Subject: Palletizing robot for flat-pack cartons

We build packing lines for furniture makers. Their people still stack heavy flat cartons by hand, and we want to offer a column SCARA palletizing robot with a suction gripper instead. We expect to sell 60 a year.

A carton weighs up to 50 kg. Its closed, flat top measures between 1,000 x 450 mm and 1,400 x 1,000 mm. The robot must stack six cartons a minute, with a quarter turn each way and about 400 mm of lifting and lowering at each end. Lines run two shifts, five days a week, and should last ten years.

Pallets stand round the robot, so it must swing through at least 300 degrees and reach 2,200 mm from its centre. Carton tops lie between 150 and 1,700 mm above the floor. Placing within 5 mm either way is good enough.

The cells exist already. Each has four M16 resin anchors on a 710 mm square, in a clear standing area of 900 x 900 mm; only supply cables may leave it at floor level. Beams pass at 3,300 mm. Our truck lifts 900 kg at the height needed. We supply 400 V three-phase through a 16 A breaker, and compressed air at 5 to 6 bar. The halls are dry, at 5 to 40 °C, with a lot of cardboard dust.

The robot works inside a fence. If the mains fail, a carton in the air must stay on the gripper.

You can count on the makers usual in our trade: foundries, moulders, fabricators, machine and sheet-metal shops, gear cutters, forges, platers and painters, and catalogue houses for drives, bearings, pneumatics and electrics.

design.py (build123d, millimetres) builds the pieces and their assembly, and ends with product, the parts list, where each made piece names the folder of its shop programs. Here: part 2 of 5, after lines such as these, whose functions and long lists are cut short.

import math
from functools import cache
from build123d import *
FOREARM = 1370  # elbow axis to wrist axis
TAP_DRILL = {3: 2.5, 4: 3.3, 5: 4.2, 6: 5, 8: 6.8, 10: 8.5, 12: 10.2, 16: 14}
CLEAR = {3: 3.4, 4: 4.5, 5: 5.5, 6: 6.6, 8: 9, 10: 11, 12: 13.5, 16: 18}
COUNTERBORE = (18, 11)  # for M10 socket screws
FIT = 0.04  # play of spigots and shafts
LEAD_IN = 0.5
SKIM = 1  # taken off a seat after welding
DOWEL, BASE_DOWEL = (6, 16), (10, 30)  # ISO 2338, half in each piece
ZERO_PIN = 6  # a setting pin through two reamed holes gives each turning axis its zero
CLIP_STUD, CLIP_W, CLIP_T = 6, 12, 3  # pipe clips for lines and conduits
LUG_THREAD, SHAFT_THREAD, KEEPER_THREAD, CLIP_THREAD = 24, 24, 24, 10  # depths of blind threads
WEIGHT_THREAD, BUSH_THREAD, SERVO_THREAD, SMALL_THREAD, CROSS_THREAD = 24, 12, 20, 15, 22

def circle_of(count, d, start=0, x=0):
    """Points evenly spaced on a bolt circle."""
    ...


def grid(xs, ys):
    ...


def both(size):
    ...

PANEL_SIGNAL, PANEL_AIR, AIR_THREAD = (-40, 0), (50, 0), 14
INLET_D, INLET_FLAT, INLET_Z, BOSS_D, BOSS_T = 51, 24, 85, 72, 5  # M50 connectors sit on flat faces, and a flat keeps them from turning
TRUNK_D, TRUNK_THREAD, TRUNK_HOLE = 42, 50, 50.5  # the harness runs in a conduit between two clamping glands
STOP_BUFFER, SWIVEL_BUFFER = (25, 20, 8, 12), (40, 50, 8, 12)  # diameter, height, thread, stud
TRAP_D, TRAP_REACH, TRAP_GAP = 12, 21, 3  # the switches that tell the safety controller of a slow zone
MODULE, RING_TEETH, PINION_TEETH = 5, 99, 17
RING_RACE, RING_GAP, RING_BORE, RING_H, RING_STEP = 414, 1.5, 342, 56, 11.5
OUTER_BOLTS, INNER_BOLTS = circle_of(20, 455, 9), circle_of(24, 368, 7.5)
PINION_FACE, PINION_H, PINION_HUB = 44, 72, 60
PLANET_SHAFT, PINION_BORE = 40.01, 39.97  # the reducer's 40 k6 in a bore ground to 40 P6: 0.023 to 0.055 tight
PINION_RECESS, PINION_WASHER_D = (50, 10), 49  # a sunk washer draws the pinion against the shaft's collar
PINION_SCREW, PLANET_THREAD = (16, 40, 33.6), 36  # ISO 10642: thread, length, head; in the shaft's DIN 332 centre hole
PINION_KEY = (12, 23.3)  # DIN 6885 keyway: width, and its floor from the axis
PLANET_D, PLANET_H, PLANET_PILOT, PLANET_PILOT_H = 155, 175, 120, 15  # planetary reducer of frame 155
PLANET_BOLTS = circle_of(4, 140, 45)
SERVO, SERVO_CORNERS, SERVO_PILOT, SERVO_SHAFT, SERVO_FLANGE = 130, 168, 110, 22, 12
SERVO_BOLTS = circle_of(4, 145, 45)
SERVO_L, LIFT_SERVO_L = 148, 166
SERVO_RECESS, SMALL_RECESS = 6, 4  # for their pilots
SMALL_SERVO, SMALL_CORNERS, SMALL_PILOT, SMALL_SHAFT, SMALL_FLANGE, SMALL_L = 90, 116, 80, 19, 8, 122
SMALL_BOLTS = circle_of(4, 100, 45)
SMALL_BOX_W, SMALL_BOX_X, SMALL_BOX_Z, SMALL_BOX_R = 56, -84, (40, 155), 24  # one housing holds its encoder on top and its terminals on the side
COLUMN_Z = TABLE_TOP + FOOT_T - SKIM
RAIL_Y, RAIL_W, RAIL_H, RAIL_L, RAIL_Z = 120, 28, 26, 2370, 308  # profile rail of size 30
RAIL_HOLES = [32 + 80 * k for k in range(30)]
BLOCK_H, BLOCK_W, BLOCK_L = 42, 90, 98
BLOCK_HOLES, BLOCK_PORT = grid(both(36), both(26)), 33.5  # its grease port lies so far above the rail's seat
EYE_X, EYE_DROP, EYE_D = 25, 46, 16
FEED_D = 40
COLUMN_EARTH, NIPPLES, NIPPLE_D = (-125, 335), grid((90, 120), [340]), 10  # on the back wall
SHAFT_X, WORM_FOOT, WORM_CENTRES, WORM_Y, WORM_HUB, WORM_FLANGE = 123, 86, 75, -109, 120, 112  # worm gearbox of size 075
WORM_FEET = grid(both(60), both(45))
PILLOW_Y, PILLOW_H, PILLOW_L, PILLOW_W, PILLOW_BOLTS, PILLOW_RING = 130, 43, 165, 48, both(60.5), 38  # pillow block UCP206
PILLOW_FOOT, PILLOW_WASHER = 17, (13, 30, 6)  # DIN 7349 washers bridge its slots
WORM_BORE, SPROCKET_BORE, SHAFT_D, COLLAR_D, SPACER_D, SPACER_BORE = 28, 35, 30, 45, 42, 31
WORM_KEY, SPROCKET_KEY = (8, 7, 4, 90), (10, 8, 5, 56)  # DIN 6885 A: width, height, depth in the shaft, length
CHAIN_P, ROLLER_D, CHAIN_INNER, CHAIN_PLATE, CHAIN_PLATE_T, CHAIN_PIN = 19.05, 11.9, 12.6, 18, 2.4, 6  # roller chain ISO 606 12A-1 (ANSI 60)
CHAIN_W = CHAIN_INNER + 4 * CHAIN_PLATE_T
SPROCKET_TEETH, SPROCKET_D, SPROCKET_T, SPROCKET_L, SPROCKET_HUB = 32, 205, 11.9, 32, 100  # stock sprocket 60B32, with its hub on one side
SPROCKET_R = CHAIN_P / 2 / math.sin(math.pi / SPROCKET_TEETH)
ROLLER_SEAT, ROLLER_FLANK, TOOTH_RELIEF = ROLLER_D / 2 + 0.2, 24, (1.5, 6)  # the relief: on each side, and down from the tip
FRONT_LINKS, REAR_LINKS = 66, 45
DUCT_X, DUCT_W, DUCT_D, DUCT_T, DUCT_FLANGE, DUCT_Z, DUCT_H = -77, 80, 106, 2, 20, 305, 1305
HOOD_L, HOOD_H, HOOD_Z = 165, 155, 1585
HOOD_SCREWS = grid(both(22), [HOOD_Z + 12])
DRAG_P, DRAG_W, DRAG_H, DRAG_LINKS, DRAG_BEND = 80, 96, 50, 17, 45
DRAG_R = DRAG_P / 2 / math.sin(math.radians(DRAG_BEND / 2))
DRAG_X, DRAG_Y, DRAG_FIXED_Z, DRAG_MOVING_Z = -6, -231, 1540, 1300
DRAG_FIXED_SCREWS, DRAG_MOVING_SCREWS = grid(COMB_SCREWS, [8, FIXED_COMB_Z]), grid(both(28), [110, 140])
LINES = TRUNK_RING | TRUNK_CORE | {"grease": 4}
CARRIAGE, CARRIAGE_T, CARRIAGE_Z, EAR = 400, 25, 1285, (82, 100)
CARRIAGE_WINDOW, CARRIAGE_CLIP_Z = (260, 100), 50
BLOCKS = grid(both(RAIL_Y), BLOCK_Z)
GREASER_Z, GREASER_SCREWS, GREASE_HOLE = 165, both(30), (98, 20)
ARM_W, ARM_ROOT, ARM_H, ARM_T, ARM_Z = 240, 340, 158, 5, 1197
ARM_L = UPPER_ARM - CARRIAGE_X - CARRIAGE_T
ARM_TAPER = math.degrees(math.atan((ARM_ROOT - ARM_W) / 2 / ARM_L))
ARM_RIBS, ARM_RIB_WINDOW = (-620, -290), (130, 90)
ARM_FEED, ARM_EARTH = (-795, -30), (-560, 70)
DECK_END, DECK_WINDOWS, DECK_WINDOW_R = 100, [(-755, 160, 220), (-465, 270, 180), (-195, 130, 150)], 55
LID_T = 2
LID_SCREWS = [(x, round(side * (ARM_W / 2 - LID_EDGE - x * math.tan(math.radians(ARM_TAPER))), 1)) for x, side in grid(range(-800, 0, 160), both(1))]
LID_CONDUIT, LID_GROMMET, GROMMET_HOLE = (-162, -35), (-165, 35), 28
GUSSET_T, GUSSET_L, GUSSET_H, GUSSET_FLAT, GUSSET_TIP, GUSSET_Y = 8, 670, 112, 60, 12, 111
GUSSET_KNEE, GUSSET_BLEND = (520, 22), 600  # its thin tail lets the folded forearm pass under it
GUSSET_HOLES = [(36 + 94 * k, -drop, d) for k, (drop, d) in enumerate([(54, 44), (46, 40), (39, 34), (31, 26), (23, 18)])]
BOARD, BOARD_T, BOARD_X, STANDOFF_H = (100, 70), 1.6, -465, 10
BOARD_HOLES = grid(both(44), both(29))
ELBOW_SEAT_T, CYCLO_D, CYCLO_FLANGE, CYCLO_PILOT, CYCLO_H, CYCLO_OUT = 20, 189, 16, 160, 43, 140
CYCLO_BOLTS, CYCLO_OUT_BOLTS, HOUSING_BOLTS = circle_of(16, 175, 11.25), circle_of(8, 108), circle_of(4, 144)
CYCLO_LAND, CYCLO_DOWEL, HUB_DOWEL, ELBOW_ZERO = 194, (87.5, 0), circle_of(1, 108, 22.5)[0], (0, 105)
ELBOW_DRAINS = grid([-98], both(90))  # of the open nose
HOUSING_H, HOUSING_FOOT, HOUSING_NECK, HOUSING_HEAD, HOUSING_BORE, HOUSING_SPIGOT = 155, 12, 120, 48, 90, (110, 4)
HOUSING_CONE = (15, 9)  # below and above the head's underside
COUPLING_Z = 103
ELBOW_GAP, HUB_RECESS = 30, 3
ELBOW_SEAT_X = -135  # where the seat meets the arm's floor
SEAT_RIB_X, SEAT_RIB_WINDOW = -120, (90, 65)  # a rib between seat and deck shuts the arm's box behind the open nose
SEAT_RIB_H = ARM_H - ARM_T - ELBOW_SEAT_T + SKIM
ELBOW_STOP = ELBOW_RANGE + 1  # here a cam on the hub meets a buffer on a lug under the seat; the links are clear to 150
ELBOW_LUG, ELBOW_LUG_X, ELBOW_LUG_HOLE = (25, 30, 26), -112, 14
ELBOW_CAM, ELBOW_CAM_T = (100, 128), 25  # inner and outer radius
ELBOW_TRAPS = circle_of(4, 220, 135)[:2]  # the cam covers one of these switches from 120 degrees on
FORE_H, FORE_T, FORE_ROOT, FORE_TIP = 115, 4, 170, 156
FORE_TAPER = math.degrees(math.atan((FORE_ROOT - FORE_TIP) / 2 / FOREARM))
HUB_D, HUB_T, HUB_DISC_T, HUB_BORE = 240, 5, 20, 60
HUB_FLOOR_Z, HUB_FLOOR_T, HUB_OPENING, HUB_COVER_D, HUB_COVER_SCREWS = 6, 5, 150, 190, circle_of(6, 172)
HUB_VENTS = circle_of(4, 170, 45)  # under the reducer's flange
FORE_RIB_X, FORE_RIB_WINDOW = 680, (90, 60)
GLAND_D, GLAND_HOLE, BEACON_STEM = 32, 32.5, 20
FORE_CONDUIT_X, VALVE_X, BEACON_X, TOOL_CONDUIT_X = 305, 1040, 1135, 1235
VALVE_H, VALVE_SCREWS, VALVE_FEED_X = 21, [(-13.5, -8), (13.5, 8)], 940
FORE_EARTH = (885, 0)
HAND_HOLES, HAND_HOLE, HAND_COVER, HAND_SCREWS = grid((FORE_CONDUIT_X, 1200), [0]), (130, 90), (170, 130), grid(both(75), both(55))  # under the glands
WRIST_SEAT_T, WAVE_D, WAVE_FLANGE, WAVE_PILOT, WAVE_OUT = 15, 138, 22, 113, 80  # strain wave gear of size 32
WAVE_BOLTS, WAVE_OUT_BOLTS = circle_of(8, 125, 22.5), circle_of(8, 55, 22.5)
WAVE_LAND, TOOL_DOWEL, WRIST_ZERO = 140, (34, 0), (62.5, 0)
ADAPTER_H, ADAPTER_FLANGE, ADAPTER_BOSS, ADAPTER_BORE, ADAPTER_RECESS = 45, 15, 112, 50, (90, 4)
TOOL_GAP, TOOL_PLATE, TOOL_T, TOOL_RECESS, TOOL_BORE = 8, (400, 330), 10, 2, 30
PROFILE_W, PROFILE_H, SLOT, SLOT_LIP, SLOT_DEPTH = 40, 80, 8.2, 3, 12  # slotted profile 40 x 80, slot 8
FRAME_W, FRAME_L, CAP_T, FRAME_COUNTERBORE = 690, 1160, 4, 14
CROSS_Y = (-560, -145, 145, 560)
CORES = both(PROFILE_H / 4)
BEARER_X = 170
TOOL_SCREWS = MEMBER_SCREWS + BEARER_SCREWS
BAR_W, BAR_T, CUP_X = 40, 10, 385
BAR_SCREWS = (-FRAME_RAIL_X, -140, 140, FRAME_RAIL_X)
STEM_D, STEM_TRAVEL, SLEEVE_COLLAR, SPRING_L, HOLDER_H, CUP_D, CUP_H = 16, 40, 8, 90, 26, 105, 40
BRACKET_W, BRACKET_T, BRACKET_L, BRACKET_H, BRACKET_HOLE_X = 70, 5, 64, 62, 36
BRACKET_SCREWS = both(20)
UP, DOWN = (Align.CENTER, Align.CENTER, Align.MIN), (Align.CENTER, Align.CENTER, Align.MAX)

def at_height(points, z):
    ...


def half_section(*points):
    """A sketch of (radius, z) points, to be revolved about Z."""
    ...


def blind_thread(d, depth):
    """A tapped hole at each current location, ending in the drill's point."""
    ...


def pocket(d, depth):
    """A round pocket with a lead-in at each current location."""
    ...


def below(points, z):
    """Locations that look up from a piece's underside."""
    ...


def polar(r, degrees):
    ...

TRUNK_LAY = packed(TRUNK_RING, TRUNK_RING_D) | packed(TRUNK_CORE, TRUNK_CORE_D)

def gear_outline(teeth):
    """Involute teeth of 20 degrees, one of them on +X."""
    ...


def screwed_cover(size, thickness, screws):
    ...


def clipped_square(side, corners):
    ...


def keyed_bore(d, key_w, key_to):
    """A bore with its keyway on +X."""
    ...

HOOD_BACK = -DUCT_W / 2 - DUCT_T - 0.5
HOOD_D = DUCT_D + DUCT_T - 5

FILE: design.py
def make_duct_hood():
    """Its face lies on the duct's at z = 0; back, front and top are folded from it toward the column."""
    t, left, right = DUCT_T, HOOD_BACK + DUCT_T / 2, HOOD_BACK + HOOD_L - DUCT_T / 2
    with BuildPart() as part:
        with BuildSketch(Plane.XZ):
            with BuildLine():
                FilletPolyline((left, t - HOOD_D), (left, t / 2), (right, t / 2), (right, t - HOOD_D), radius=1.5 * t)
            trace(line_width=t)
        extrude(amount=HOOD_H - 2 * t, dir=(0, 1, 0))
        with BuildSketch(Plane.YZ.offset(HOOD_BACK + 2 * t)):
            with BuildLine():
                FilletPolyline((HOOD_H / 2, t / 2), (HOOD_H - t / 2, t / 2), (HOOD_H - t / 2, t - HOOD_D), radius=1.5 * t)
            trace(line_width=t)
        extrude(amount=HOOD_L - 4 * t, dir=(1, 0, 0))
        with Locations(*[(x, z - HOOD_Z) for x, z in HOOD_SCREWS]):
            Hole(CLEAR[4] / 2)
    return part.part


# ================================================================ carriage and upper arm
BLOCK_SCREWS = [(y + dy, z + dz) for y, z in BLOCKS for dy, dz in BLOCK_HOLES]
EAR_SCREWS = [(DRAG_Y + y, DRAG_MOVING_Z + z - CARRIAGE_Z) for y, z in DRAG_MOVING_SCREWS]
CARRIAGE_CLIP = Location(Plane((-CARRIAGE / 2, CARRIAGE_CLIP_Z, CARRIAGE_T / 2), (0, 0, 1), (-1, 0, 0)))


def make_carriage_plate():
    half = CARRIAGE / 2
    with BuildPart() as part:
        with BuildSketch() as sketch:
            Rectangle(CARRIAGE, CARRIAGE)
            with Locations((-half, half)):
                Rectangle(*EAR, align=(Align.MAX, Align.MAX))
            fillet(sketch.vertices(), 5)
            RectangleRounded(*CARRIAGE_WINDOW, 20, mode=Mode.SUBTRACT)
            with Locations((0, GREASE_HOLE[0])):
                Circle(GREASE_HOLE[1] / 2, mode=Mode.SUBTRACT)
        extrude(amount=CARRIAGE_T)
        with Locations(*grid(both(RAIL_Y), [0])):
            Box(BLOCK_W + 1, CARRIAGE, SKIM, align=UP, mode=Mode.SUBTRACT)
        with Locations(*at_height(BLOCK_SCREWS, CARRIAGE_T)):
            CounterBoreHole(CLEAR[10] / 2, COUNTERBORE[0] / 2, COUNTERBORE[1])
        with Locations(*EAR_SCREWS, *grid(GREASER_SCREWS, [GREASER_Z])):
            Hole(5 / 2)
        with Locations(CARRIAGE_CLIP):
            blind_thread(CLIP_STUD, CLIP_THREAD)
    return part.part


def arm_half_width(x, inset):
    taper = math.radians(ARM_TAPER)
    return (ARM_W / 2 - inset) / math.cos(taper) - x * math.tan(taper)


def arm_side(inset, start):
    """The line from the root along one side, round the nose and back, so far inside the arm's skin."""
    r, root = ARM_W / 2 - inset, arm_half_width(start, inset)
    x, y = polar(r, 90 - ARM_TAPER)
    with BuildLine(mode=Mode.PRIVATE) as line:
        Line((start, root), (x, y))
        ThreePointArc((x, y), (r, 0), (x, -y))
        Line((x, -y), (start, -root))
    return line.edges()


def arm_plan(inset, start, end):
    """The upper arm from above, about the elbow axis, between two distances."""
    root = arm_half_width(start, inset)
    with BuildSketch() as sketch:
        with BuildLine():
            add(arm_side(inset, start))
            Line((start, -root), (start, root))
        make_face()
        with Locations((end, 0)):
            Rectangle(ARM_L, ARM_ROOT, align=(Align.MIN, Align.CENTER), mode=Mode.SUBTRACT)
    return sketch.sketch


ARM_WALL_X = -ARM_L + ARM_T / 2 * math.sin(math.radians(ARM_TAPER))  # the middle of its square ends, whose inner edges meet the carriage


def make_arm_wall():
    with BuildPart() as part:
        with BuildSketch():
            trace(arm_side(ARM_T / 2, ARM_WALL_X), line_width=ARM_T)
        extrude(amount=ARM_H, dir=(0, 0, 1))
    return part.part


def make_arm_floor():
    with BuildPart() as part:
        with BuildSketch():
            add(arm_plan(ARM_T, -ARM_L, ELBOW_SEAT_X))
            with Locations(ARM_FEED):
                Circle(FEED_D / 2, mode=Mode.SUBTRACT)
        extrude(amount=ARM_T)
        with Locations((BOARD_X, 0)), Locations(*BOARD_HOLES):
            Hole(3 / 2)
        with Locations(ARM_EARTH):
            Hole(5 / 2)
    return part.part


def make_elbow_seat():
    with BuildPart() as part:
        extrude(arm_plan(ARM_T, ELBOW_SEAT_X, ARM_W), ELBOW_SEAT_T)
        Cylinder(CYCLO_LAND / 2, SKIM, align=UP, mode=Mode.SUBTRACT)
        with Locations(*below([(0, 0)], SKIM)):
            pocket(CYCLO_PILOT, ELBOW_SEAT_T)
        for d, points in ((8, CYCLO_BOLTS), (CLEAR[8], ELBOW_DRAINS), (TRAP_D, ELBOW_TRAPS), (DOWEL[0], [CYCLO_DOWEL]), (ZERO_PIN, [ELBOW_ZERO])):
            with Locations(*points):
                Hole(d / 2)
    return part.part


def make_elbow_lug():
    with BuildPart() as part:
        Box(*ELBOW_LUG, align=UP)
        with Locations(Plane.XZ), Locations((0, ELBOW_LUG_HOLE)):
            Hole(STOP_BUFFER[2] / 2)
    return part.part


def arm_rib(x, height=ARM_H - 2 * ARM_T, window=ARM_RIB_WINDOW):
    with BuildPart() as part:
        with BuildSketch() as sketch:
            Rectangle(round(2 * arm_half_width(x + ARM_T, ARM_T) - 0.05, 1), height)
            chamfer(sketch.vertices(), 10)
            RectangleRounded(*window, 30, mode=Mode.SUBTRACT)
        extrude(amount=ARM_T)
    return part.part


def make_root_rib():
    return arm_rib(ARM_RIBS[0])


def make_nose_rib():
    return arm_rib(ARM_RIBS[1])


def make_seat_rib():
    """Welded to seat, deck and both walls, it leads the forearm's sideways tilt into the box."""
    return arm_rib(SEAT_RIB_X, SEAT_RIB_H, SEAT_RIB_WINDOW)


def deck_outline(inset, start):
    """From the carriage to the open nose."""
    with BuildSketch() as sketch:
        add(arm_plan(inset, start, -70))
        Circle(DECK_END + 10, mode=Mode.SUBTRACT)
    return sketch.sketch


def make_arm_deck():
    with BuildPart() as part:
        with BuildSketch():
            add(deck_outline(ARM_T, -ARM_L))
            for x, length, width in DECK_WINDOWS:
                with Locations((x, 0)):
                    RectangleRounded(length, width, DECK_WINDOW_R, mode=Mode.SUBTRACT)
        extrude(amount=ARM_T)
        with Locations(*LID_SCREWS):
            Hole(5 / 2)
    return part.part


def make_arm_lid():
    with BuildPart() as part:
        with BuildSketch():
            add(deck_outline(1, 6 - ARM_L))  # short of the weld bead
            with Locations(*LID_SCREWS):
                Circle(CLEAR[5] / 2, mode=Mode.SUBTRACT)
            with Locations(LID_CONDUIT):
                Circle(GLAND_HOLE / 2, mode=Mode.SUBTRACT)
            with Locations(LID_GROMMET):
                Circle(GROMMET_HOLE / 2, mode=Mode.SUBTRACT)
        extrude(amount=LID_T)
    return part.part


def make_arm_gusset():
    knee = (GUSSET_KNEE[0], -GUSSET_KNEE[1])
    with BuildPart() as part:
        with BuildSketch() as sketch:
            Polygon((0, 0), (0, -GUSSET_H), (GUSSET_FLAT, -GUSSET_H), knee, (GUSSET_L, -GUSSET_TIP), (GUSSET_L, 0), align=None)
            fillet(sketch.vertices().sort_by_distance(knee)[0], GUSSET_BLEND)
            for x, y, d in GUSSET_HOLES:
                with Locations((x, y)):
                    Circle(d / 2, mode=Mode.SUBTRACT)
        extrude(amount=GUSSET_T)
    return part.part


def make_elbow_housing():
    bore, foot, neck, head = HOUSING_BORE / 2, CYCLO_PILOT / 2, HOUSING_NECK / 2, SERVO_CORNERS / 2
    spigot, deep, under = (HOUSING_SPIGOT[0] - FIT) / 2, HOUSING_SPIGOT[1], HOUSING_H - HOUSING_HEAD
    with BuildPart() as part:
        revolve(half_section((bore, -deep), (spigot - LEAD_IN, -deep), (spigot, LEAD_IN - deep), (spigot, 0), (foot, 0), (foot, HOUSING_FOOT), (neck, HOUSING_FOOT),
                             (neck, under - HOUSING_CONE[0]), (head, under + HOUSING_CONE[1]), (head, HOUSING_H), (bore, HOUSING_H)), Axis.Z)
        with Locations((0, 0, HOUSING_H)):
            pocket(SERVO_PILOT, SERVO_RECESS)
        with PolarLocations(SERVO / 2, 4), Locations((0, 0, HOUSING_H)):
            Box(40, SERVO, HOUSING_HEAD + HOUSING_CONE[0], align=(Align.MIN, Align.CENTER, Align.MAX), mode=Mode.SUBTRACT)
        with Locations(*at_height(SERVO_BOLTS, HOUSING_H)):
            blind_thread(8, SERVO_THREAD)
        with Locations(*HOUSING_BOLTS):
            Hole(CLEAR[8] / 2)
    return part.part


# ================================================================ forearm
def fore_plan(inset):
    """The forearm from above, about the elbow axis, from the hub's outside to the round tip."""
    r = FORE_TIP / 2 - inset
    x, y = polar(r, 90 - FORE_TAPER)
    root = y + (FOREARM + x) * math.tan(math.radians(FORE_TAPER))
    with BuildSketch() as sketch:
        with BuildLine():
            Polyline((FOREARM + x, y), (0, root), (0, -root), (FOREARM + x, -y))
            ThreePointArc((FOREARM + x, -y), (FOREARM + r, 0), (FOREARM + x, y))
        make_face()
        Circle(HUB_D / 2, mode=Mode.SUBTRACT)
    return sketch.sketch


WELL_R = FORE_TIP / 2 - FORE_T
FORE_WALL_X = math.sqrt((HUB_D / 2) ** 2 - (FORE_ROOT / 2 - FORE_T - 0.5) ** 2) + 0.05  # where the wall's inner edge meets the hub


def make_hub_ring():
    with BuildPart() as part:
        Cylinder(HUB_D / 2, FORE_H, align=UP)
        Hole(HUB_D / 2 - HUB_T)
    return part.part


def make_hub_disc():
    with BuildPart() as part:
        Cylinder(HUB_D / 2 - HUB_T, HUB_DISC_T, align=UP)
        Hole(HUB_BORE / 2)
        with Locations((0, 0, HUB_DISC_T)):
            pocket(CYCLO_OUT, HUB_RECESS)
        for d, points in ((CLEAR[12], CYCLO_OUT_BOLTS), (CLEAR[6], HUB_VENTS), (DOWEL[0], [HUB_DOWEL]), (ZERO_PIN, [ELBOW_ZERO])):
            with Locations(*points):
                Hole(d / 2)
    return part.part


def make_elbow_cam():
    """A sector about the elbow axis; each end lies flat on its buffer at the stop."""
    inner, outer = ELBOW_CAM
    with BuildPart() as part:
        with BuildSketch():
            Circle(outer)
            Circle(inner, mode=Mode.SUBTRACT)
            for side in both(1):
                with Locations(Rot(0, 0, -side * ELBOW_STOP)), Locations((0, side * (ELBOW_LUG[1] / 2 + STOP_BUFFER[1] + outer / 2))):
                    Rectangle(2 * outer, outer, mode=Mode.INTERSECT)
        extrude(amount=ELBOW_CAM_T)
    return part.part


def make_hub_floor():
    with BuildPart() as part:
        Cylinder(HUB_D / 2 - HUB_T, HUB_FLOOR_T, align=UP)
        Hole(HUB_OPENING / 2)
        with Locations(*HUB_COVER_SCREWS):
            Hole(5 / 2)
    return part.part


def make_hub_cover():
    with BuildPart() as part:
        Cylinder(HUB_COVER_D / 2, LID_T, align=UP)
        with Locations(*HUB_COVER_SCREWS):
            Hole(CLEAR[5] / 2)
    return part.part


def make_forearm_wall():
    with BuildPart() as part:
        with BuildSketch():
            add(fore_plan(0))
            add(fore_plan(FORE_T), mode=Mode.SUBTRACT)
            split(bisect_by=Plane.YZ.offset(FORE_WALL_X))
        extrude(amount=FORE_H)
    return part.part


def skin_outline():
    with BuildSketch() as sketch:
        add(fore_plan(FORE_T))
        split(bisect_by=Plane.YZ.offset(FOREARM - 30), keep=Keep.BOTTOM)
        with Locations((FOREARM, 0)):
            Circle(WELL_R, mode=Mode.SUBTRACT)
    return sketch.sketch


HAND_THREADS = [(x + dx, y + dy) for x, y in HAND_HOLES for dx, dy in HAND_SCREWS]


def make_forearm_bottom():
    with BuildPart() as part:
        with BuildSketch():
            add(skin_outline())
            with Locations(*HAND_HOLES):
                RectangleRounded(*HAND_HOLE, 20, mode=Mode.SUBTRACT)
        extrude(amount=FORE_T)
        with Locations(*HAND_THREADS):
            Hole(5 / 2)
    return part.part

def make_hand_cover():
    return screwed_cover(HAND_COVER, LID_T, HAND_SCREWS)


def make_forearm_top():
    with BuildPart() as part:
        extrude(skin_outline(), FORE_T)
        with Locations((FORE_CONDUIT_X, 0), (TOOL_CONDUIT_X, 0)):
            Hole(GLAND_HOLE / 2)
        with Locations((BEACON_X, 0)):
            Hole(BEACON_STEM / 2)
        with Locations((VALVE_X, 0)), Locations(*VALVE_SCREWS):
            Hole(4 / 2)
        with Locations((VALVE_FEED_X, 0)):
            Hole(GROMMET_HOLE / 2)
        with Locations(FORE_EARTH):
            Hole(5 / 2)
    return part.part


FORE_RIB_W = round(FORE_ROOT - 2 * FORE_T - (FORE_ROOT - FORE_TIP) * FORE_RIB_X / FOREARM - 0.1, 1)


def make_forearm_rib():
    with BuildPart() as part:
        with BuildSketch() as sketch:
            Rectangle(FORE_RIB_W, FORE_H - 2 * FORE_T)
            chamfer(sketch.vertices(), 8)
            RectangleRounded(*FORE_RIB_WINDOW, 25, mode=Mode.SUBTRACT)
        extrude(amount=FORE_T)
    return part.part


def make_wrist_seat():
    with BuildPart() as part:
        Cylinder(WELL_R, WRIST_SEAT_T, align=UP)
        with Locations((0, 0, WRIST_SEAT_T)):
            Hole(WAVE_LAND / 2, SKIM)
        with Locations((0, 0, WRIST_SEAT_T - SKIM)):
            pocket(WAVE_PILOT, WRIST_SEAT_T)
        with Locations(*WAVE_BOLTS):
            Hole(6 / 2)
        with Locations(WRIST_ZERO):
            Hole(ZERO_PIN / 2)
    return part.part


def make_wrist_adapter():
    with BuildPart() as part:
        Cylinder(WAVE_D / 2, ADAPTER_FLANGE, align=UP)
        Cylinder(ADAPTER_BOSS / 2, ADAPTER_H, align=UP)
        Hole(ADAPTER_BORE / 2)
        with Locations((0, 0, ADAPTER_H)):
            pocket(SMALL_PILOT, SMALL_RECESS)
        with Locations(*below([(0, 0)], 0)):
            pocket(*ADAPTER_RECESS)
        with Locations(*at_height(SMALL_BOLTS, ADAPTER_H)):
            blind_thread(6, SMALL_THREAD)
        with Locations(*WAVE_BOLTS):
            Hole(CLEAR[6] / 2)
    return part.part


# ================================================================ cup frame
def make_tool_plate():
    with BuildPart() as part:
        with BuildSketch():
            RectangleRounded(*TOOL_PLATE, 5)
        extrude(amount=TOOL_T)
        Hole(TOOL_BORE / 2)
        with Locations((0, 0, TOOL_T)):
            pocket(WAVE_OUT, TOOL_RECESS)
        for d, points in ((CLEAR[10], WAVE_OUT_BOLTS), (CLEAR[8], TOOL_SCREWS), (DOWEL[0], [TOOL_DOWEL]), (ZERO_PIN, [WRIST_ZERO])):
            with Locations(*points):
                Hole(d / 2)
    return part.part


def profile_points():
    """The outline and the voids of the extrusion, as corner points: across, up."""
    w, h, cell = PROFILE_W / 2, PROFILE_H / 2, PROFILE_H / 4
    half = [(SLOT / 2, 0), (SLOT / 2, SLOT_LIP), (10, SLOT_LIP), (10, 7.8), (5.8, SLOT_DEPTH)]
    slot = [(-a, b) for a, b in half] + half[::-1]
    side = [(w - 1, -h), (w, 1 - h), *[(w - b, z + a) for z in CORES for a, b in slot], (w, h - 1), (w - 1, h), *[(-a, h - b) for a, b in slot]]
    middle = [(18, -8), (18, 8), (10, 8), (6, 12), (-6, 12), (-10, 8)]
    corners = [[(sx * a, sz * (cell + b)) for a, b in ((12, 12), (18, 12), (18, 18), (12, 18))] for sx, sz in grid(both(1), both(1))]
    return side + [(-a, -b) for a, b in side], [middle + [(-a, -b) for a, b in middle], *corners]


def profile_section():
    outline, voids = profile_points()
    with BuildSketch(Plane.YZ) as sketch:
        Polygon(*outline, align=None)
        for void in voids:
            Polygon(*void, align=None, mode=Mode.SUBTRACT)
        with Locations(*grid([0], CORES)):
            Circle(TAP_DRILL[8] / 2, mode=Mode.SUBTRACT)
    return sketch.sketch


CROSS_L, BEARER_L = FRAME_W - 2 * PROFILE_W, 2 * CROSS_Y[2] - PROFILE_W


def frame_profile(length, tapped_ends, joints):
    """A length along X; others are screwed against its +Y side at the joints."""
    with BuildPart() as part:
        extrude(profile_section(), length / 2, both=True)
        if tapped_ends:
            with Locations(*[(x, 0, z) for x, z in grid(both(length / 2), CORES)]):
                Cylinder(8 / 2, 2 * CROSS_THREAD, rotation=(0, 90, 0), mode=Mode.SUBTRACT)
        if joints:
            with Locations(Plane.XZ.offset(PROFILE_W / 2)), Locations(*grid(joints, CORES)):
                CounterBoreHole(CLEAR[8] / 2, FRAME_COUNTERBORE / 2, SLOT_DEPTH)
    return part.part


def make_frame_rail():
    return frame_profile(FRAME_L, False, CROSS_Y)


def make_cross_member():
    return frame_profile(CROSS_L, True, ())


def make_middle_member():
    return frame_profile(CROSS_L, True, both(BEARER_X))


def make_plate_bearer():
    return frame_profile(BEARER_L, True, ())


def make_cup_bar():
    with BuildPart() as part:
        with BuildSketch():
            SlotCenterToCenter(2 * CUP_X, BAR_W)
            with Locations(*grid(both(CUP_X), [0])):
                Circle(STEM_D / 2 + 0.25, mode=Mode.SUBTRACT)
            with Locations(*grid(BAR_SCREWS, [0])):
                Circle(CLEAR[8] / 2, mode=Mode.SUBTRACT)
        extrude(amount=BAR_T)
    return part.part


BRACKET_SCREW_H = 42


def make_conduit_bracket():
    """An angle: its shelf lies on z = 0, its upright on x = 0."""
    t = BRACKET_T
    with BuildPart() as part:
        with BuildSketch(Plane.XZ):
            with BuildLine():
                FilletPolyline((t / 2, BRACKET_H), (t / 2, t / 2), (BRACKET_L, t / 2), radius=1.5 * t)
            trace(line_width=t)
        extrude(amount=BRACKET_W / 2, both=True)
        with Locations((BRACKET_HOLE_X, 0)):
            Hole(GLAND_HOLE / 2)
        with Locations(Plane.YZ), Locations(*grid(BRACKET_SCREWS, [BRACKET_SCREW_H])):
            Hole(CLEAR[8] / 2)
    return part.part


def make_junction_board():
    with BuildPart() as part:
        with BuildSketch():
            Rectangle(*BOARD)
            with Locations(*BOARD_HOLES):
                Circle(1.6, mode=Mode.SUBTRACT)
        extrude(amount=BOARD_T)
    return part.part


# ================================================================ standard parts, to their catalogue sizes
def hexagon(across_flats):
    with BuildSketch() as sketch:
        RegularPolygon(across_flats / 2, 6, major_radius=False)
    return sketch.sketch


def screw(d, length, head, key):
    """A socket screw under a head of that outline."""
    with BuildPart() as part:
        revolve(half_section((0, -length), (d / 2 - 0.5, -length), (d / 2, 0.5 - length), (d / 2, 0), *head), Axis.Z)
        top = head[-1][1]
        extrude(Plane.XY.offset(top) * hexagon(key), -0.55 * top, mode=Mode.SUBTRACT)
    return part.part


@cache
def make_cap_screw(d, length):
    head, key = {4: (7, 3), 6: (10, 5), 8: (13, 6), 10: (16, 8), 12: (18, 10)}[d]
    return screw(d, length, [(head / 2, 0), (head / 2, 0.9 * d), (0.45 * head, d), (0, d)], key)


@cache
def make_button_screw(d, length):
    head, key = {3: (5.7, 2), 4: (7.6, 2.5), 5: (9.5, 3), 8: (14, 5)}[d]
    return screw(d, length, [(head / 2, 0), (head / 2, 0.08 * d), (0.43 * head, 0.26 * d), (0.23 * head, 0.55 * d), (0, 0.55 * d)], key)


def make_countersunk_screw(d, length, head):
    with BuildPart() as part:
        revolve(half_section((0, -length), (d / 2 - 1, -length), (d / 2, 1 - length), (d / 2, (d - head) / 2), (head / 2, 0), (0, 0)), Axis.Z)
        extrude(hexagon(10), -5)
    return part.part


@cache
def make_hex_screw(d, length, across_flats, height):
    with BuildPart() as part:
        extrude(hexagon(across_flats), height)
        Cylinder(d / 2, length, align=DOWN)
    return part.part


@cache
def make_dowel(d, length):
    with BuildPart() as part:
        Cylinder(d / 2, length, align=UP)
        chamfer(part.edges().filter_by(GeomType.CIRCLE), d / 10)
    return part.part


@cache
def make_nut(d, across_flats, height):
    with BuildPart() as part:
        extrude(hexagon(across_flats), height)
        Hole(d / 2)
    return part.part


@cache
def make_lock_nut(d, across_flats, height, overall):
    with BuildPart() as part:
        extrude(hexagon(across_flats), height)
        Cylinder(0.45 * across_flats, overall, align=UP)
        Hole(d / 2)
    return part.part


@cache
def make_ring(bore, outside, height):
    with BuildPart() as part:
        Cylinder(outside / 2, height, align=UP)
        Hole(bore / 2)
    return part.part


@cache
def make_stud(d, length):
    with BuildPart() as part:
        Cylinder(d / 2, length, align=DOWN)
    return part.part


@cache
def make_key(width, height, _, length):
    """DIN 6885 A, as it lies in a shaft along Z."""
    with BuildPart() as part:
        with BuildSketch(Plane.YZ):
            SlotOverall(length - FIT, width - FIT, rotation=90)
        extrude(amount=height)
    return part.part


@cache
def make_buffer(d, height, thread, stud):
    with BuildPart() as part:
        Cylinder(d / 2, height, align=UP)
        fillet(part.edges().sort_by(Axis.Z)[-1], d / 8)
        Cylinder(thread / 2, stud, align=DOWN)
    return part.part


def make_eye_bolt():
    with BuildPart() as part:
        revolve(half_section((0, -27), (EYE_D / 2, -27), (EYE_D / 2, 0), (19, 0), (19, 9), (12, 13), (0, 13)), Axis.Z)
        with Locations((0, 0, 30.5)):
            Torus(24.5, 7, rotation=(90, 0, 0))
        with Locations((0, 0, 13)):
            Cylinder(10, 8, align=UP)
        extrude(Plane.XY.offset(21) * hexagon(10), -6, mode=Mode.SUBTRACT)
    return part.part


@cache
def make_clip(bore, reach):
    """A hinged pipe clip on a stud; what it holds runs along X, so far from the wall."""
    with BuildPart() as part:
        Cylinder(CLIP_STUD / 2, 5, align=DOWN)
        extrude(hexagon(10), reach)
        with BuildSketch(Plane.YZ), Locations((0, reach)):
            Circle(bore / 2 + CLIP_T)
        extrude(amount=CLIP_W / 2, both=True)
        with Locations(Plane.YZ), Locations((0, reach)):
            Hole(bore / 2)
    return part.part


def make_grease_nipple():
    with BuildPart() as part:
        extrude(hexagon(12), 5)
        revolve(half_section((0, -16), (4, -16), (4, -7), (NIPPLE_D / 2, -7), (NIPPLE_D / 2, 0), (3.5, 5), (2.4, 9), (3.25, 11), (2.2, 14), (0, 14)), Axis.Z)
        with Locations((0, 0, -16)):
            Hole(1, 26)
    return part.part


ELBOW_RISE, ELBOW_OUT = 26, 16


def make_grease_elbow():
    """Its tube leaves toward +X."""
    with BuildPart() as part:
        Cylinder(6 / 2, 5, align=DOWN)
        extrude(hexagon(8), ELBOW_RISE + 5)
        with Locations((0, 0, ELBOW_RISE)):
            Cylinder(3.8, ELBOW_OUT, rotation=(0, 90, 0), align=UP)
    return part.part


def make_air_inlet():
    with BuildPart() as part:
        extrude(hexagon(17), 6)
        revolve(half_section((0, -18), (AIR_THREAD / 2, -18), (AIR_THREAD / 2, 16), (0, 16)), Axis.Z)
        Hole(3)
    return part.part


@cache
def make_earth_terminal():
    """A ring terminal; its barrel points to +X."""
    with BuildPart() as part:
        with BuildSketch():
            Circle(5)
            Rectangle(10, 5, align=(Align.MIN, Align.CENTER))
            Circle(2.65, mode=Mode.SUBTRACT)
        extrude(amount=1)
        with Locations((8, 0, 3)):
            Cylinder(2.8, 9, rotation=(0, 90, 0), align=UP)
    return part.part


@cache
def make_grommet(hole, wall):
    r = hole / 2
    with BuildPart() as part:
        revolve(half_section((r - 3, 3), (r + 2, 3), (r + 3, 0), (r, 0), (r, -wall), (r + 1.5, -wall), (r - 1, -wall - 3), (r - 3, -wall - 3)), Axis.Z)
    return part.part


def make_conduit_gland():
    with BuildPart() as part:
        extrude(hexagon(40), 4)
        revolve(half_section((13.5, -12), (GLAND_D / 2, -12), (GLAND_D / 2, 0), (19.5, 0), (19.5, 14), (17.5, 14), (17.5, 4), (13.5, 4)), Axis.Z)
        Hole(13.5)
    return part.part


TRUNK_NECK, TRUNK_COLLAR, TRUNK_SOCKET = 30, 8, 30


def make_harness_gland():
    """The conduit can turn in its socket; the insert grips each line in a hole of its size."""
    with BuildPart() as part:
        extrude(hexagon(56), TRUNK_COLLAR)
        Cylinder(TRUNK_THREAD / 2, TRUNK_NECK, align=DOWN)
        Cylinder(TRUNK_THREAD / 2, TRUNK_SOCKET, align=UP)
        with Locations((0, 0, TRUNK_SOCKET)):
            pocket(TRUNK_D + 0.5, TRUNK_SOCKET - TRUNK_COLLAR)
        for name, lay in TRUNK_LAY.items():
            with Locations(polar(*lay)):
                Hole(LINES[name] / 2)
    return part.part


def make_base_connector():
    with BuildPart() as part:
        revolve(half_section((0, -20), (25, -20), (25, 0), (32, 0), (32, 6), (27, 8), (27, 26), (22, 26), (22, 10), (0, 10)), Axis.Z)
        with Locations((0, INLET_FLAT)):
            Box(INLET_D, 5, 20, align=(Align.CENTER, Align.MIN, Align.MAX), mode=Mode.SUBTRACT)
    return part.part


def make_standoff():
    with BuildPart() as part:
        extrude(hexagon(5.5), STANDOFF_H)
        Cylinder(3 / 2, ARM_T, align=DOWN)
        with Locations((0, 0, STANDOFF_H)):
            Hole(3 / 2, 7)
    return part.part


SWITCH_REACH = 31


@cache
def make_proximity_switch(d, reach, across_flats):
    with BuildPart() as part:
        extrude(hexagon(across_flats), 5)
        revolve(half_section((0, -reach), (d / 2, -reach), (d / 2, 16), (4, 22), (0, 22)), Axis.Z)
    return part.part


# ================================================================ bought units: motors
def keyed_shaft(d, top, bottom, key_w, key_to):
    """A shaft end with its key on +X, added to the current part."""
    with Locations((0, 0, bottom)):
        Cylinder((d - FIT / 2) / 2, top - bottom, align=UP)
    with Locations((0, 0, bottom + 3)):
        Box(key_to - 0.3, key_w - FIT / 2, 0.7 * (top - bottom), align=(Align.MIN, Align.CENTER, Align.MIN))


SERVO_KEY, SERVO_SHAFT_L, SMALL_KEY, SMALL_SHAFT_L = (6, 13.8), 55, (6, 12.3), 35  # DIN 6885 keyways
SERVO_FLAT, SERVO_CAP, POWER_Z, SOCKET_L = 61, 78, 85, 12
SERVO_SEAMS = (22, 100)  # between the stator's case and its end shields
SMALL_SEAMS, SMALL_SOCKETS = (20, 96), grid([-62], both(11))  # the sockets look down into the forearm


def rotor_section(shaft, core, length, play=0.0):
    """Bearing journals, magnet core, brake disc and encoder disc; with play, the room that they run in."""
    r, end, rim = shaft / 2 + 1.5 + play, length - 12, core / 2 + 10 * play
    return half_section((0, 0), (r, 0), (r, 22 - play), (rim, 22 - play), (rim, end - 52 + play), (r, end - 52 + play), (r, end - 32 - play), (rim, end - 32 - play),
                        (rim, end - 27 + play), (r, end - 27 + play), (r, end - 4 - play), (22 + 10 * play, end - 4 - play), (22 + 10 * play, end + play), (0, end + play))


def servo_case(length, body):
    with BuildPart() as part:
        extrude(clipped_square(SERVO, SERVO_CORNERS), SERVO_FLANGE)
        with BuildSketch():
            Rectangle(2 * SERVO_FLAT, 2 * SERVO_FLAT)
            with Locations(*grid(both(SERVO_FLAT), both(SERVO_FLAT))):
                RectangleRounded(40, 40, 10, mode=Mode.SUBTRACT)
            with PolarLocations(SERVO_FLAT, 4), Locations(*grid([0], both(28))):
                Rectangle(7, 7, mode=Mode.SUBTRACT)
        extrude(amount=body)
        with BuildSketch(*[Plane.XY.offset(z) for z in SERVO_SEAMS]):
            Rectangle(SERVO, SERVO)
            Rectangle(2 * SERVO_FLAT - 2, 2 * SERVO_FLAT - 2, mode=Mode.SUBTRACT)
        extrude(amount=1, mode=Mode.SUBTRACT)
        Cylinder(SERVO_CAP / 2, length, align=UP)
        Cylinder((SERVO_PILOT - FIT) / 2, 5, align=DOWN)
        for z, d, root in ((POWER_Z, 22, SERVO_FLAT), (length - 17, 12, SERVO_FLAT if body == length else SERVO_CAP / 2)):
            with BuildSketch(Plane.YZ.offset(-root - SOCKET_L)), Locations((0, z)):
                Circle(d / 2)
            extrude(amount=SOCKET_L + 2)
        with Locations(*SERVO_BOLTS):
            Hole(CLEAR[8] / 2)
        revolve(rotor_section(SERVO_SHAFT, 70, length, 0.04), Axis.Z, mode=Mode.SUBTRACT)
        Hole(SERVO_SHAFT / 2 + 1.54, 6)
    return part.part


def servo_rotor(shaft, shaft_l, key, core, length):
    with BuildPart() as part:
        revolve(rotor_section(shaft, core, length), Axis.Z)
        keyed_shaft(shaft, 0, -shaft_l, *key)
    return part.part


def make_servo():
    return servo_case(SERVO_L, SERVO_L - 36)


def make_servo_rotor():
    return servo_rotor(SERVO_SHAFT, SERVO_SHAFT_L, SERVO_KEY, 70, SERVO_L)


def make_lift_servo():
    return servo_case(LIFT_SERVO_L, LIFT_SERVO_L)


def make_lift_rotor():
    return servo_rotor(SERVO_SHAFT, SERVO_SHAFT_L, SERVO_KEY, 70, LIFT_SERVO_L)


def make_wrist_servo():
    low, high = SMALL_BOX_Z
    with BuildPart() as part:
        extrude(clipped_square(SMALL_SERVO, SMALL_CORNERS), SMALL_FLANGE)
        with BuildSketch():
            Rectangle(SMALL_SERVO, SMALL_SERVO)
            with Locations(*grid(both(SMALL_SERVO / 2), both(SMALL_SERVO / 2))):
                RectangleRounded(32, 32, 7, mode=Mode.SUBTRACT)
        extrude(amount=SMALL_L)
        with BuildSketch(*[Plane.XY.offset(z) for z in SMALL_SEAMS]):
            Rectangle(SMALL_SERVO, SMALL_SERVO)
            Rectangle(SMALL_SERVO - 2, SMALL_SERVO - 2, mode=Mode.SUBTRACT)
        extrude(amount=1, mode=Mode.SUBTRACT)
        with BuildSketch(Plane.XZ) as box:
            with Locations((SMALL_BOX_X, low)):
                Rectangle(-SMALL_BOX_X, high - low, align=(Align.MIN, Align.MIN))
            fillet(box.vertices().sort_by_distance((SMALL_BOX_X, high))[0], SMALL_BOX_R)
        extrude(amount=SMALL_BOX_W / 2, both=True)
        Cylinder(SMALL_BOX_W / 2, high, align=UP)
        Cylinder((SMALL_PILOT - FIT) / 2, 3, align=DOWN)
        with Locations(*at_height(SMALL_SOCKETS, low)):
            Cylinder(6, SOCKET_L, align=DOWN)
        with Locations(*SMALL_BOLTS):
            Hole(CLEAR[6] / 2)
        revolve(rotor_section(SMALL_SHAFT, 46, SMALL_L, 0.04), Axis.Z, mode=Mode.SUBTRACT)
        Hole(SMALL_SHAFT / 2 + 1.54, 4)
    return part.part


def make_wrist_rotor():
    return servo_rotor(SMALL_SHAFT, SMALL_SHAFT_L, SMALL_KEY, 46, SMALL_L)


@cache
def make_plug(thread):
    """A keyed angle plug: it sits on its socket's end at z = 0, and the cable leaves toward +X."""
    with BuildPart() as part:
        revolve(half_section((thread / 2, -9), (0.68 * thread, -9), (0.68 * thread, 5), (thread / 2, 7), (thread / 2, 1.3 * thread), (0, 1.4 * thread), (0, 0), (thread / 2, 0)), Axis.Z)
        with Locations((0, 0, 0.85 * thread)):
            Cylinder(0.42 * thread, 2 * thread, rotation=(0, 90, 0), align=UP)
    return part.part


# ================================================================ bought units: reducers and bearings
def ball_row(pitch_d, ball, z, mode=Mode.ADD):
    with Locations((0, 0, z)):
        Torus(pitch_d / 2, ball / 2, mode=mode)


def make_slewing_outer():
    with BuildPart() as part:
        extrude(gear_outline(RING_TEETH), RING_H - RING_STEP)
        with Locations(*below([(0, 0)], 0)):
            pocket(RING_RACE + RING_GAP, RING_H)
        ball_row(RING_RACE, 20.08, RING_H / 2, Mode.SUBTRACT)
        with Locations(*OUTER_BOLTS):
            Hole(CLEAR[12] / 2)
    return part.part


RING_PORT = Location(Plane((-RING_BORE / 2, 0, RING_H / 2), (0, 1, 0), (1, 0, 0)))  # feeds grease to the raceway


def make_slewing_inner():
    with BuildPart() as part:
        with Locations((0, 0, RING_STEP)):
            Cylinder((RING_RACE - RING_GAP) / 2, RING_H - RING_STEP, align=UP)
        with Locations((0, 0, RING_H)):
            pocket(RING_BORE, RING_H)
        ball_row(RING_RACE, 20, RING_H / 2)
        with Locations(*INNER_BOLTS):
            Hole(CLEAR[12] / 2)
        extrude(RING_PORT * Pos(0, 0, -1) * hexagon(11), 15)
        with Locations(RING_PORT), Locations((0, 0, 14)):
            Hole(1.5, 40)
    return part.part


def planet_output(play=0.0):
    return half_section((0, -PLANET_PILOT_H), (30 + play, -PLANET_PILOT_H), (30 + play, 45 - play), (55 + play, 45 - play), (55 + play, 100 + play), (0, 100 + play))


def planet_input(play=0.0):
    return half_section((0, 100.5 - 10 * play), (30 + play, 100.5 - 10 * play), (30 + play, 115 + play), (20 + play, 115 + play), (20 + play, PLANET_H - 8 + 100 * play), (0, PLANET_H - 8 + 100 * play))


def make_swivel_reducer():
    with BuildPart() as part:
        Cylinder(PLANET_D / 2, PLANET_H - 45, align=UP)
        Cylinder((PLANET_PILOT - FIT) / 2, PLANET_PILOT_H - 1, align=DOWN)
        extrude(Plane.XY.offset(PLANET_H) * clipped_square(SERVO, SERVO_CORNERS), -45)
        revolve(planet_output(0.05), Axis.Z, mode=Mode.SUBTRACT)
        revolve(planet_input(0.05), Axis.Z, mode=Mode.SUBTRACT)
        with Locations(*PLANET_BOLTS):
            Hole(10 / 2, 20)
        with Locations((0, 0, PLANET_H)):
            pocket(SERVO_PILOT, SERVO_RECESS)
            with Locations(*SERVO_BOLTS):
                Hole(8 / 2, 20)
    return part.part


PINION_Z = COLUMN_Z - PLANET_PILOT_H - PINION_H
PLANET_END = PINION_RECESS[1] + 1 - PLANET_PILOT_H - PINION_H


def make_swivel_output():
    """The pinion is shrunk on against its collar; the shaft ends 1 short of the washer."""
    with BuildPart() as part:
        revolve(planet_output(), Axis.Z)
        keyed_shaft(PLANET_SHAFT + FIT / 2, -PLANET_PILOT_H, PLANET_END, *PINION_KEY)
        with Locations(*below([(0, 0)], PLANET_END)):
            blind_thread(PINION_SCREW[0], PLANET_THREAD)
    return part.part


def make_swivel_input():
    with BuildPart() as part:
        revolve(planet_input(), Axis.Z)
        extrude(Plane.XY.offset(PLANET_H) * keyed_bore(SERVO_SHAFT, *SERVO_KEY), -SERVO_SHAFT_L - 1, mode=Mode.SUBTRACT)
    return part.part


ACROSS = Rot(-90, 0, 0)  # turns Z toward +Y
WORM_INPUT = Pos(-WORM_FLANGE, 0, WORM_CENTRES) * Rot(0, -90, 0)  # the motor's flange
WORM_TOP, WORM_SIDE = 119, 56


def worm_wheel_section(play=0.0):
    hub, end = 22.5 + play, WORM_HUB / 2
    return half_section((0, -end), (hub, -end), (hub, -16 - play), (60 + play, -16 - play), (60 + play, 16 + play), (hub, 16 + play), (hub, end), (0, end))


def worm_section(play=0.0):
    return half_section((0, -8 + 100 * play), (19 + play, -8 + 100 * play), (19 + play, -45), (22 + play, -45 + play), (22 + play, -62 - play), (14.8 + 6 * play, -62 - play),
                        (14.8 + 6 * play, -170 + play), (22 + play, -170 + play), (22 + play, -184 - play), (0, -184 - play))


def make_worm_gearbox():
    middle, high = (WORM_TOP - WORM_FOOT) / 2, WORM_TOP + WORM_FOOT
    with BuildPart() as part:
        with Locations((0, 0, middle)):
            Box(2 * WORM_FOOT, 2 * WORM_SIDE, high)
        for side in both(1):
            with BuildSketch(Plane.XZ.offset(side * WORM_SIDE)), Locations((0, middle)):
                RectangleRounded(2 * WORM_FOOT - 18, high - 30, 8)
            extrude(amount=16, both=True, mode=Mode.SUBTRACT)
        with BuildSketch(Plane.YZ.offset(WORM_FOOT)), Locations((0, -20)):
            RectangleRounded(70, 110, 6)
        extrude(amount=-7, mode=Mode.SUBTRACT)
        with BuildSketch(Plane.XZ):
            Circle(58)
            with PolarLocations(57.5, 8, 22.5):
                Circle(10)
        extrude(amount=WORM_SIDE - 2, both=True)
        with BuildSketch(Plane.XZ):
            Circle(47.5)
        extrude(amount=WORM_SIDE + 1, both=True)
        for side in both(1):
            with BuildSketch(Plane.XZ.offset(side * WORM_SIDE)):
                with PolarLocations(57.5, 8, 22.5):
                    Circle(4)
                Circle(34)
            extrude(amount=6, both=True, mode=Mode.SUBTRACT)
        with Locations(WORM_INPUT):
            Cylinder(40, WORM_FLANGE + WORM_FOOT + 3, align=DOWN)
        extrude(WORM_INPUT * clipped_square(SERVO, SERVO_CORNERS), -14)
        with Locations(WORM_INPUT):
            pocket(SERVO_PILOT, SERVO_RECESS)
            with Locations(*SERVO_BOLTS):
                Hole(8 / 2, 14)
        with Locations(Plane.YZ.offset(WORM_FOOT)), Locations(*grid(both(45), (-72, -56, 88, 104))):
            Hole(5, 14)
        with Locations(Plane.YZ.offset(WORM_FOOT + 3)), Locations((0, WORM_CENTRES)):
            Hole(31, 7)
        revolve(ACROSS * worm_wheel_section(0.05), Axis.Y, mode=Mode.SUBTRACT)
        revolve(WORM_INPUT * worm_section(0.05), Axis((0, 0, WORM_CENTRES), (1, 0, 0)), mode=Mode.SUBTRACT)
        with Locations(*at_height(WORM_FEET, -WORM_FOOT)):
            Hole(10 / 2, 20)
    return part.part


def make_worm_wheel():
    with BuildPart() as part:
        revolve(worm_wheel_section(), Axis.Z)
        extrude(keyed_bore(WORM_BORE, WORM_KEY[0], WORM_BORE / 2 + 3.3), WORM_HUB, both=True, mode=Mode.SUBTRACT)
    return part.part


def make_worm():
    with BuildPart() as part:
        revolve(worm_section(), Axis.Z)
        extrude(keyed_bore(SERVO_SHAFT, *SERVO_KEY), -SERVO_SHAFT_L - 1, mode=Mode.SUBTRACT)
    return part.part


def make_pillow_block():
    """Its bore lies along Y through the origin."""
    with BuildPart() as part:
        with BuildSketch(Plane.XY.offset(-PILLOW_H)):
            RectangleRounded(PILLOW_L, PILLOW_W, 10)
        extrude(amount=PILLOW_FOOT)
        with BuildSketch(Plane.XZ):
            Circle(41)
            Polygon((-45, -26), (45, -26), (39, 10), (-39, 10), align=None)
        extrude(amount=14, both=True)
        with Locations((0, 0, 40)):
            Cylinder(4, 12, align=UP)  # grease nipple
        with Locations(ACROSS):
            Hole(22.5)
            Torus(24, 4.54, mode=Mode.SUBTRACT)
        with BuildSketch(), Locations(*grid(PILLOW_BOLTS, [0])):
            SlotOverall(20, 17)
        extrude(amount=-PILLOW_H, mode=Mode.SUBTRACT)
    return part.part


def make_pillow_ring():
    with BuildPart() as part:
        Cylinder(21, PILLOW_RING)
        Torus(24, 4.5)
        Hole(SHAFT_D / 2)
    return part.part


CYCLO_FACE = -ELBOW_GAP - HUB_RECESS
CYCLO_TIP = CYCLO_H + HOUSING_H - SERVO_SHAFT_L - 5


def make_elbow_reducer():
    pilot, room = (CYCLO_PILOT - FIT) / 2, CYCLO_OUT / 2 + 0.5
    with BuildPart() as part:
        revolve(half_section((room, -24), (pilot, -24), (pilot, -CYCLO_FLANGE), (CYCLO_D / 2, -CYCLO_FLANGE), (CYCLO_D / 2, 0), (pilot, 0), (pilot, CYCLO_H - 1),
                             (pilot - 1, CYCLO_H), (15.04, CYCLO_H), (15.04, 24), (room, 24)), Axis.Z)
        for z in (-14, 14):
            ball_row(CYCLO_OUT, 12.08, z, Mode.SUBTRACT)
        with Locations(*CYCLO_BOLTS):
            Hole(CLEAR[8] / 2)
        with Locations(CYCLO_DOWEL):
            Hole((DOWEL[0] + FIT) / 2, 10)
        with Locations((0, 0, CYCLO_H)):
            pocket(HOUSING_SPIGOT[0], HOUSING_SPIGOT[1] + 1)
            with Locations(*HOUSING_BOLTS):
                Hole(8 / 2, 16)
    return part.part


def make_elbow_output():
    r = (CYCLO_OUT - FIT) / 2
    with BuildPart() as part:
        revolve(half_section((0, CYCLO_FACE), (r - LEAD_IN, CYCLO_FACE), (r, CYCLO_FACE + LEAD_IN), (r, 23), (22.1, 23), (22.1, -0.1), (0, -0.1)), Axis.Z)
        for z in (-14, 14):
            ball_row(CYCLO_OUT, 12, z)
        with Locations(*at_height(CYCLO_OUT_BOLTS, CYCLO_FACE)):
            Hole(12 / 2, 24)
        with Locations((*HUB_DOWEL, CYCLO_FACE)):
            Hole((DOWEL[0] + FIT) / 2, 10)
    return part.part


def make_elbow_input():
    with BuildPart() as part:
        revolve(half_section((0, 0), (22, 0), (22, 23.9), (15, 23.9), (15, COUPLING_Z), (0, COUPLING_Z)), Axis.Z)
        keyed_shaft(SERVO_SHAFT, CYCLO_TIP, COUPLING_Z, *SERVO_KEY)
    return part.part


def make_coupling():
    lower = CYCLO_TIP - COUPLING_Z
    with BuildPart() as part:
        Cylinder(27.5, 78, align=UP)
        extrude(keyed_bore(SERVO_SHAFT, *SERVO_KEY), lower + 0.5, mode=Mode.SUBTRACT)
        extrude(Plane.XY.offset(lower + 4.8) * keyed_bore(SERVO_SHAFT, *SERVO_KEY), 50, mode=Mode.SUBTRACT)
    return part.part


WAVE_FACE = -WRIST_SEAT_T - TOOL_GAP - TOOL_RECESS
WAVE_TOP = WAVE_FLANGE + ADAPTER_H


def make_wrist_reducer():
    pilot, room, spigot = (WAVE_PILOT - FIT) / 2, WAVE_OUT / 2 + 0.5, (ADAPTER_RECESS[0] - FIT) / 2
    with BuildPart() as part:
        revolve(half_section((room, -20), (pilot - 1, -20), (pilot, -19), (pilot, 0), (WAVE_D / 2, 0), (WAVE_D / 2, WAVE_FLANGE), (spigot, WAVE_FLANGE),
                             (spigot, WAVE_FLANGE + 3), (17.04, WAVE_FLANGE + 3), (17.04, 20), (room, 20)), Axis.Z)
        ball_row(WAVE_OUT + 2, 10.08, -11, Mode.SUBTRACT)
        with Locations(*WAVE_BOLTS):
            Hole(CLEAR[6] / 2)
    return part.part


def make_wrist_output():
    r = (WAVE_OUT - FIT) / 2
    with BuildPart() as part:
        revolve(half_section((0, WAVE_FACE), (r - LEAD_IN, WAVE_FACE), (r, WAVE_FACE + LEAD_IN), (r, 19), (r - 1.5, 19), (r - 1.5, -4), (0, -4)), Axis.Z)
        ball_row(WAVE_OUT + 2, 10, -11)
        with Locations(*at_height(WAVE_OUT_BOLTS, WAVE_FACE)):
            Hole(10 / 2, 16)
        with Locations((*TOOL_DOWEL, WAVE_FACE)):
            Hole((DOWEL[0] + FIT) / 2, 9)
    return part.part


def make_wave_generator():
    with BuildPart() as part:
        revolve(half_section((0, -3.9), (12, -3.9), (12, 6), (38.3, 6), (38.3, 19.9), (17, 19.9), (17, WAVE_TOP - 6), (0, WAVE_TOP - 6)), Axis.Z)
        extrude(Plane.XY.offset(WAVE_TOP) * keyed_bore(SMALL_SHAFT, *SMALL_KEY), -SMALL_SHAFT_L - 1, mode=Mode.SUBTRACT)
    return part.part


# ================================================================ bought units: rails and chains
def rail_section(play=0.0):
    w, h = RAIL_W / 2 + play, RAIL_H + play
    side = [(w, 0), (w, 8), (w - 4, 12), (w - 4, 15), (w, 19), (w, h - 3), (w - 3, h)]
    with BuildSketch(Plane.YZ) as sketch:
        Polygon(*side, *[(-y, z) for y, z in side[::-1]], align=None)
    return sketch.sketch


def make_rail():
    with BuildPart() as part:
        extrude(rail_section(), RAIL_L / 2, both=True)
        with Locations(*[(z - RAIL_L / 2, 0, RAIL_H) for z in RAIL_HOLES]):
            CounterBoreHole(CLEAR[8] / 2, 7, 12)
    return part.part

def make_runner_block():
    with BuildPart() as part:
        with Locations((0, 0, 6)):
            Box(BLOCK_L, 60, BLOCK_H - 7, align=UP)
        with Locations((0, 0, BLOCK_H)):
            Box(70, BLOCK_W, 16, align=DOWN)
        extrude(rail_section(0.04), BLOCK_L, both=True, mode=Mode.SUBTRACT)
        with Locations(*[(x, y) for y, x in BLOCK_HOLES]):
            Hole(10 / 2)
        with Locations(Plane.YZ.offset(BLOCK_L / 2)), Locations((0, BLOCK_PORT)):
            Hole(6 / 2, 8)
    return part.part


SPROCKET_KEYWAY = SPROCKET_BORE / 2 + 3.3
GAP_CENTRE = SPROCKET_R + ROLLER_SEAT - ROLLER_D / 2  # a seated roller lies on the pitch circle


def tooth_gap():
    """A roller's seat with straight flanks, open toward +X."""
    with BuildSketch() as sketch:
        Circle(ROLLER_SEAT)
        corner = polar(ROLLER_SEAT, 90 + ROLLER_FLANK)
        tip = (corner[0] + 12, corner[1] + 12 * math.tan(math.radians(ROLLER_FLANK)))
        Polygon((corner[0], -corner[1]), (tip[0], -tip[1]), tip, corner, align=None)
    return sketch.sketch


def make_sprocket():
    """Its flat side lies on z = 0."""
    hub, tip, (relief, deep) = SPROCKET_HUB / 2, SPROCKET_D / 2, TOOTH_RELIEF
    with BuildPart() as part:
        revolve(half_section((0, 0), (tip - deep, 0), (tip, relief), (tip, SPROCKET_T - relief), (tip - deep, SPROCKET_T), (hub, SPROCKET_T), (hub, SPROCKET_L), (0, SPROCKET_L)), Axis.Z)
        with BuildSketch(), PolarLocations(GAP_CENTRE, SPROCKET_TEETH):
            add(tooth_gap())
        extrude(amount=SPROCKET_L, mode=Mode.SUBTRACT)
        with Locations((0, 0, SPROCKET_L), *below([(0, 0)], 0)):
            pocket(SPROCKET_BORE, SPROCKET_L)
        extrude(keyed_bore(SPROCKET_BORE, SPROCKET_KEY[0], SPROCKET_KEYWAY), SPROCKET_L, mode=Mode.SUBTRACT)
    return part.part


def make_lift_chain():
    """About the sprocket's axis Z, with +Y up; each end is an outer link, bored for its pin."""
    pins = [(SPROCKET_R, -CHAIN_P * k) for k in range(FRONT_LINKS, 0, -1)] + circle_of(SPROCKET_TEETH, 2 * SPROCKET_R)[:SPROCKET_TEETH // 2 + 1]
    pins += [(-SPROCKET_R, -CHAIN_P * k) for k in range(1, REAR_LINKS + 1)]
    links = [Location(((a[0] + b[0]) / 2, (a[1] + b[1]) / 2), math.degrees(math.atan2(b[1] - a[1], b[0] - a[0]))) for a, b in zip(pins, pins[1:])]
    inner = CHAIN_INNER / 2
    with BuildPart() as part:
        for places, height, start in ((links[1::2], CHAIN_PLATE, inner), (links[::2], CHAIN_PLATE - 2, inner + CHAIN_PLATE_T)):
            with BuildSketch(mode=Mode.PRIVATE) as plate:
                with Locations(*grid(both(CHAIN_P / 2), [0])):
                    Circle(height / 2)
                Rectangle(CHAIN_P, 0.7 * height)
            extrude([Pos(0, 0, z) * place * plate.face() for place in places for z in (start, -start - CHAIN_PLATE_T)], CHAIN_PLATE_T, dir=(0, 0, 1), clean=False)
        with Locations(*pins[1:-1]):
            Cylinder(ROLLER_D / 2, CHAIN_INNER)
        with Locations(pins[0], pins[-1]):
            Hole(CHAIN_PIN / 2, CHAIN_W)
    return part.part


LOCK_GROOVE, LOCK_D, LOCK_T, LOCK_MOUTH = 5, 11, 0.7, 4.1  # DIN 6799, size 5
LOCK_Z = -CHAIN_W - 0.1 - LOCK_T


def make_chain_pin():
    r, groove, tip = (CHAIN_PIN - FIT / 2) / 2, LOCK_GROOVE / 2, LOCK_Z - 1.5
    with BuildPart() as part:
        revolve(half_section((0, 2), (4.5, 2), (4.5, 0), (r, 0), (r, LOCK_Z + LOCK_T + FIT), (groove, LOCK_Z + LOCK_T + FIT), (groove, LOCK_Z), (r, LOCK_Z), (r, tip + LEAD_IN),
                             (r - LEAD_IN, tip), (0, tip)), Axis.Z)
    return part.part


def make_pin_lock():
    """Its mouth is on +X."""
    with BuildPart() as part:
        with BuildSketch():
            Circle(LOCK_D / 2)
            Circle(LOCK_GROOVE / 2, mode=Mode.SUBTRACT)
            Rectangle(LOCK_D, LOCK_MOUTH, align=(Align.MIN, Align.CENTER), mode=Mode.SUBTRACT)
        extrude(amount=LOCK_T)
    return part.part


DRAG_OUTER, DRAG_INNER, DRAG_PIN = (DRAG_W / 2 - 4, DRAG_W / 2), (DRAG_W / 2 - 8.2, DRAG_W / 2 - 4.2), 16
DRAG_MOVING_X = DRAG_X + 2 * DRAG_R


def cheeks(sketch, span, mode=Mode.ADD):
    """The two side plates of a drag chain's link, between those distances from its middle."""
    extrude([Plane.XZ.offset(y) * face for face in sketch.faces() for y in (span[0], -span[1])], span[1] - span[0], dir=(0, -1, 0), mode=mode)


def lug(at, toward):
    """A side plate from a round end at one point to a square end at another."""
    with BuildSketch() as sketch:
        with Locations(Location(at, math.degrees(math.atan2(toward[1] - at[1], toward[0] - at[0])))):
            Circle(DRAG_H / 2)
            Rectangle(math.dist(at, toward), DRAG_H, align=(Align.MIN, Align.CENTER))
    return sketch.sketch
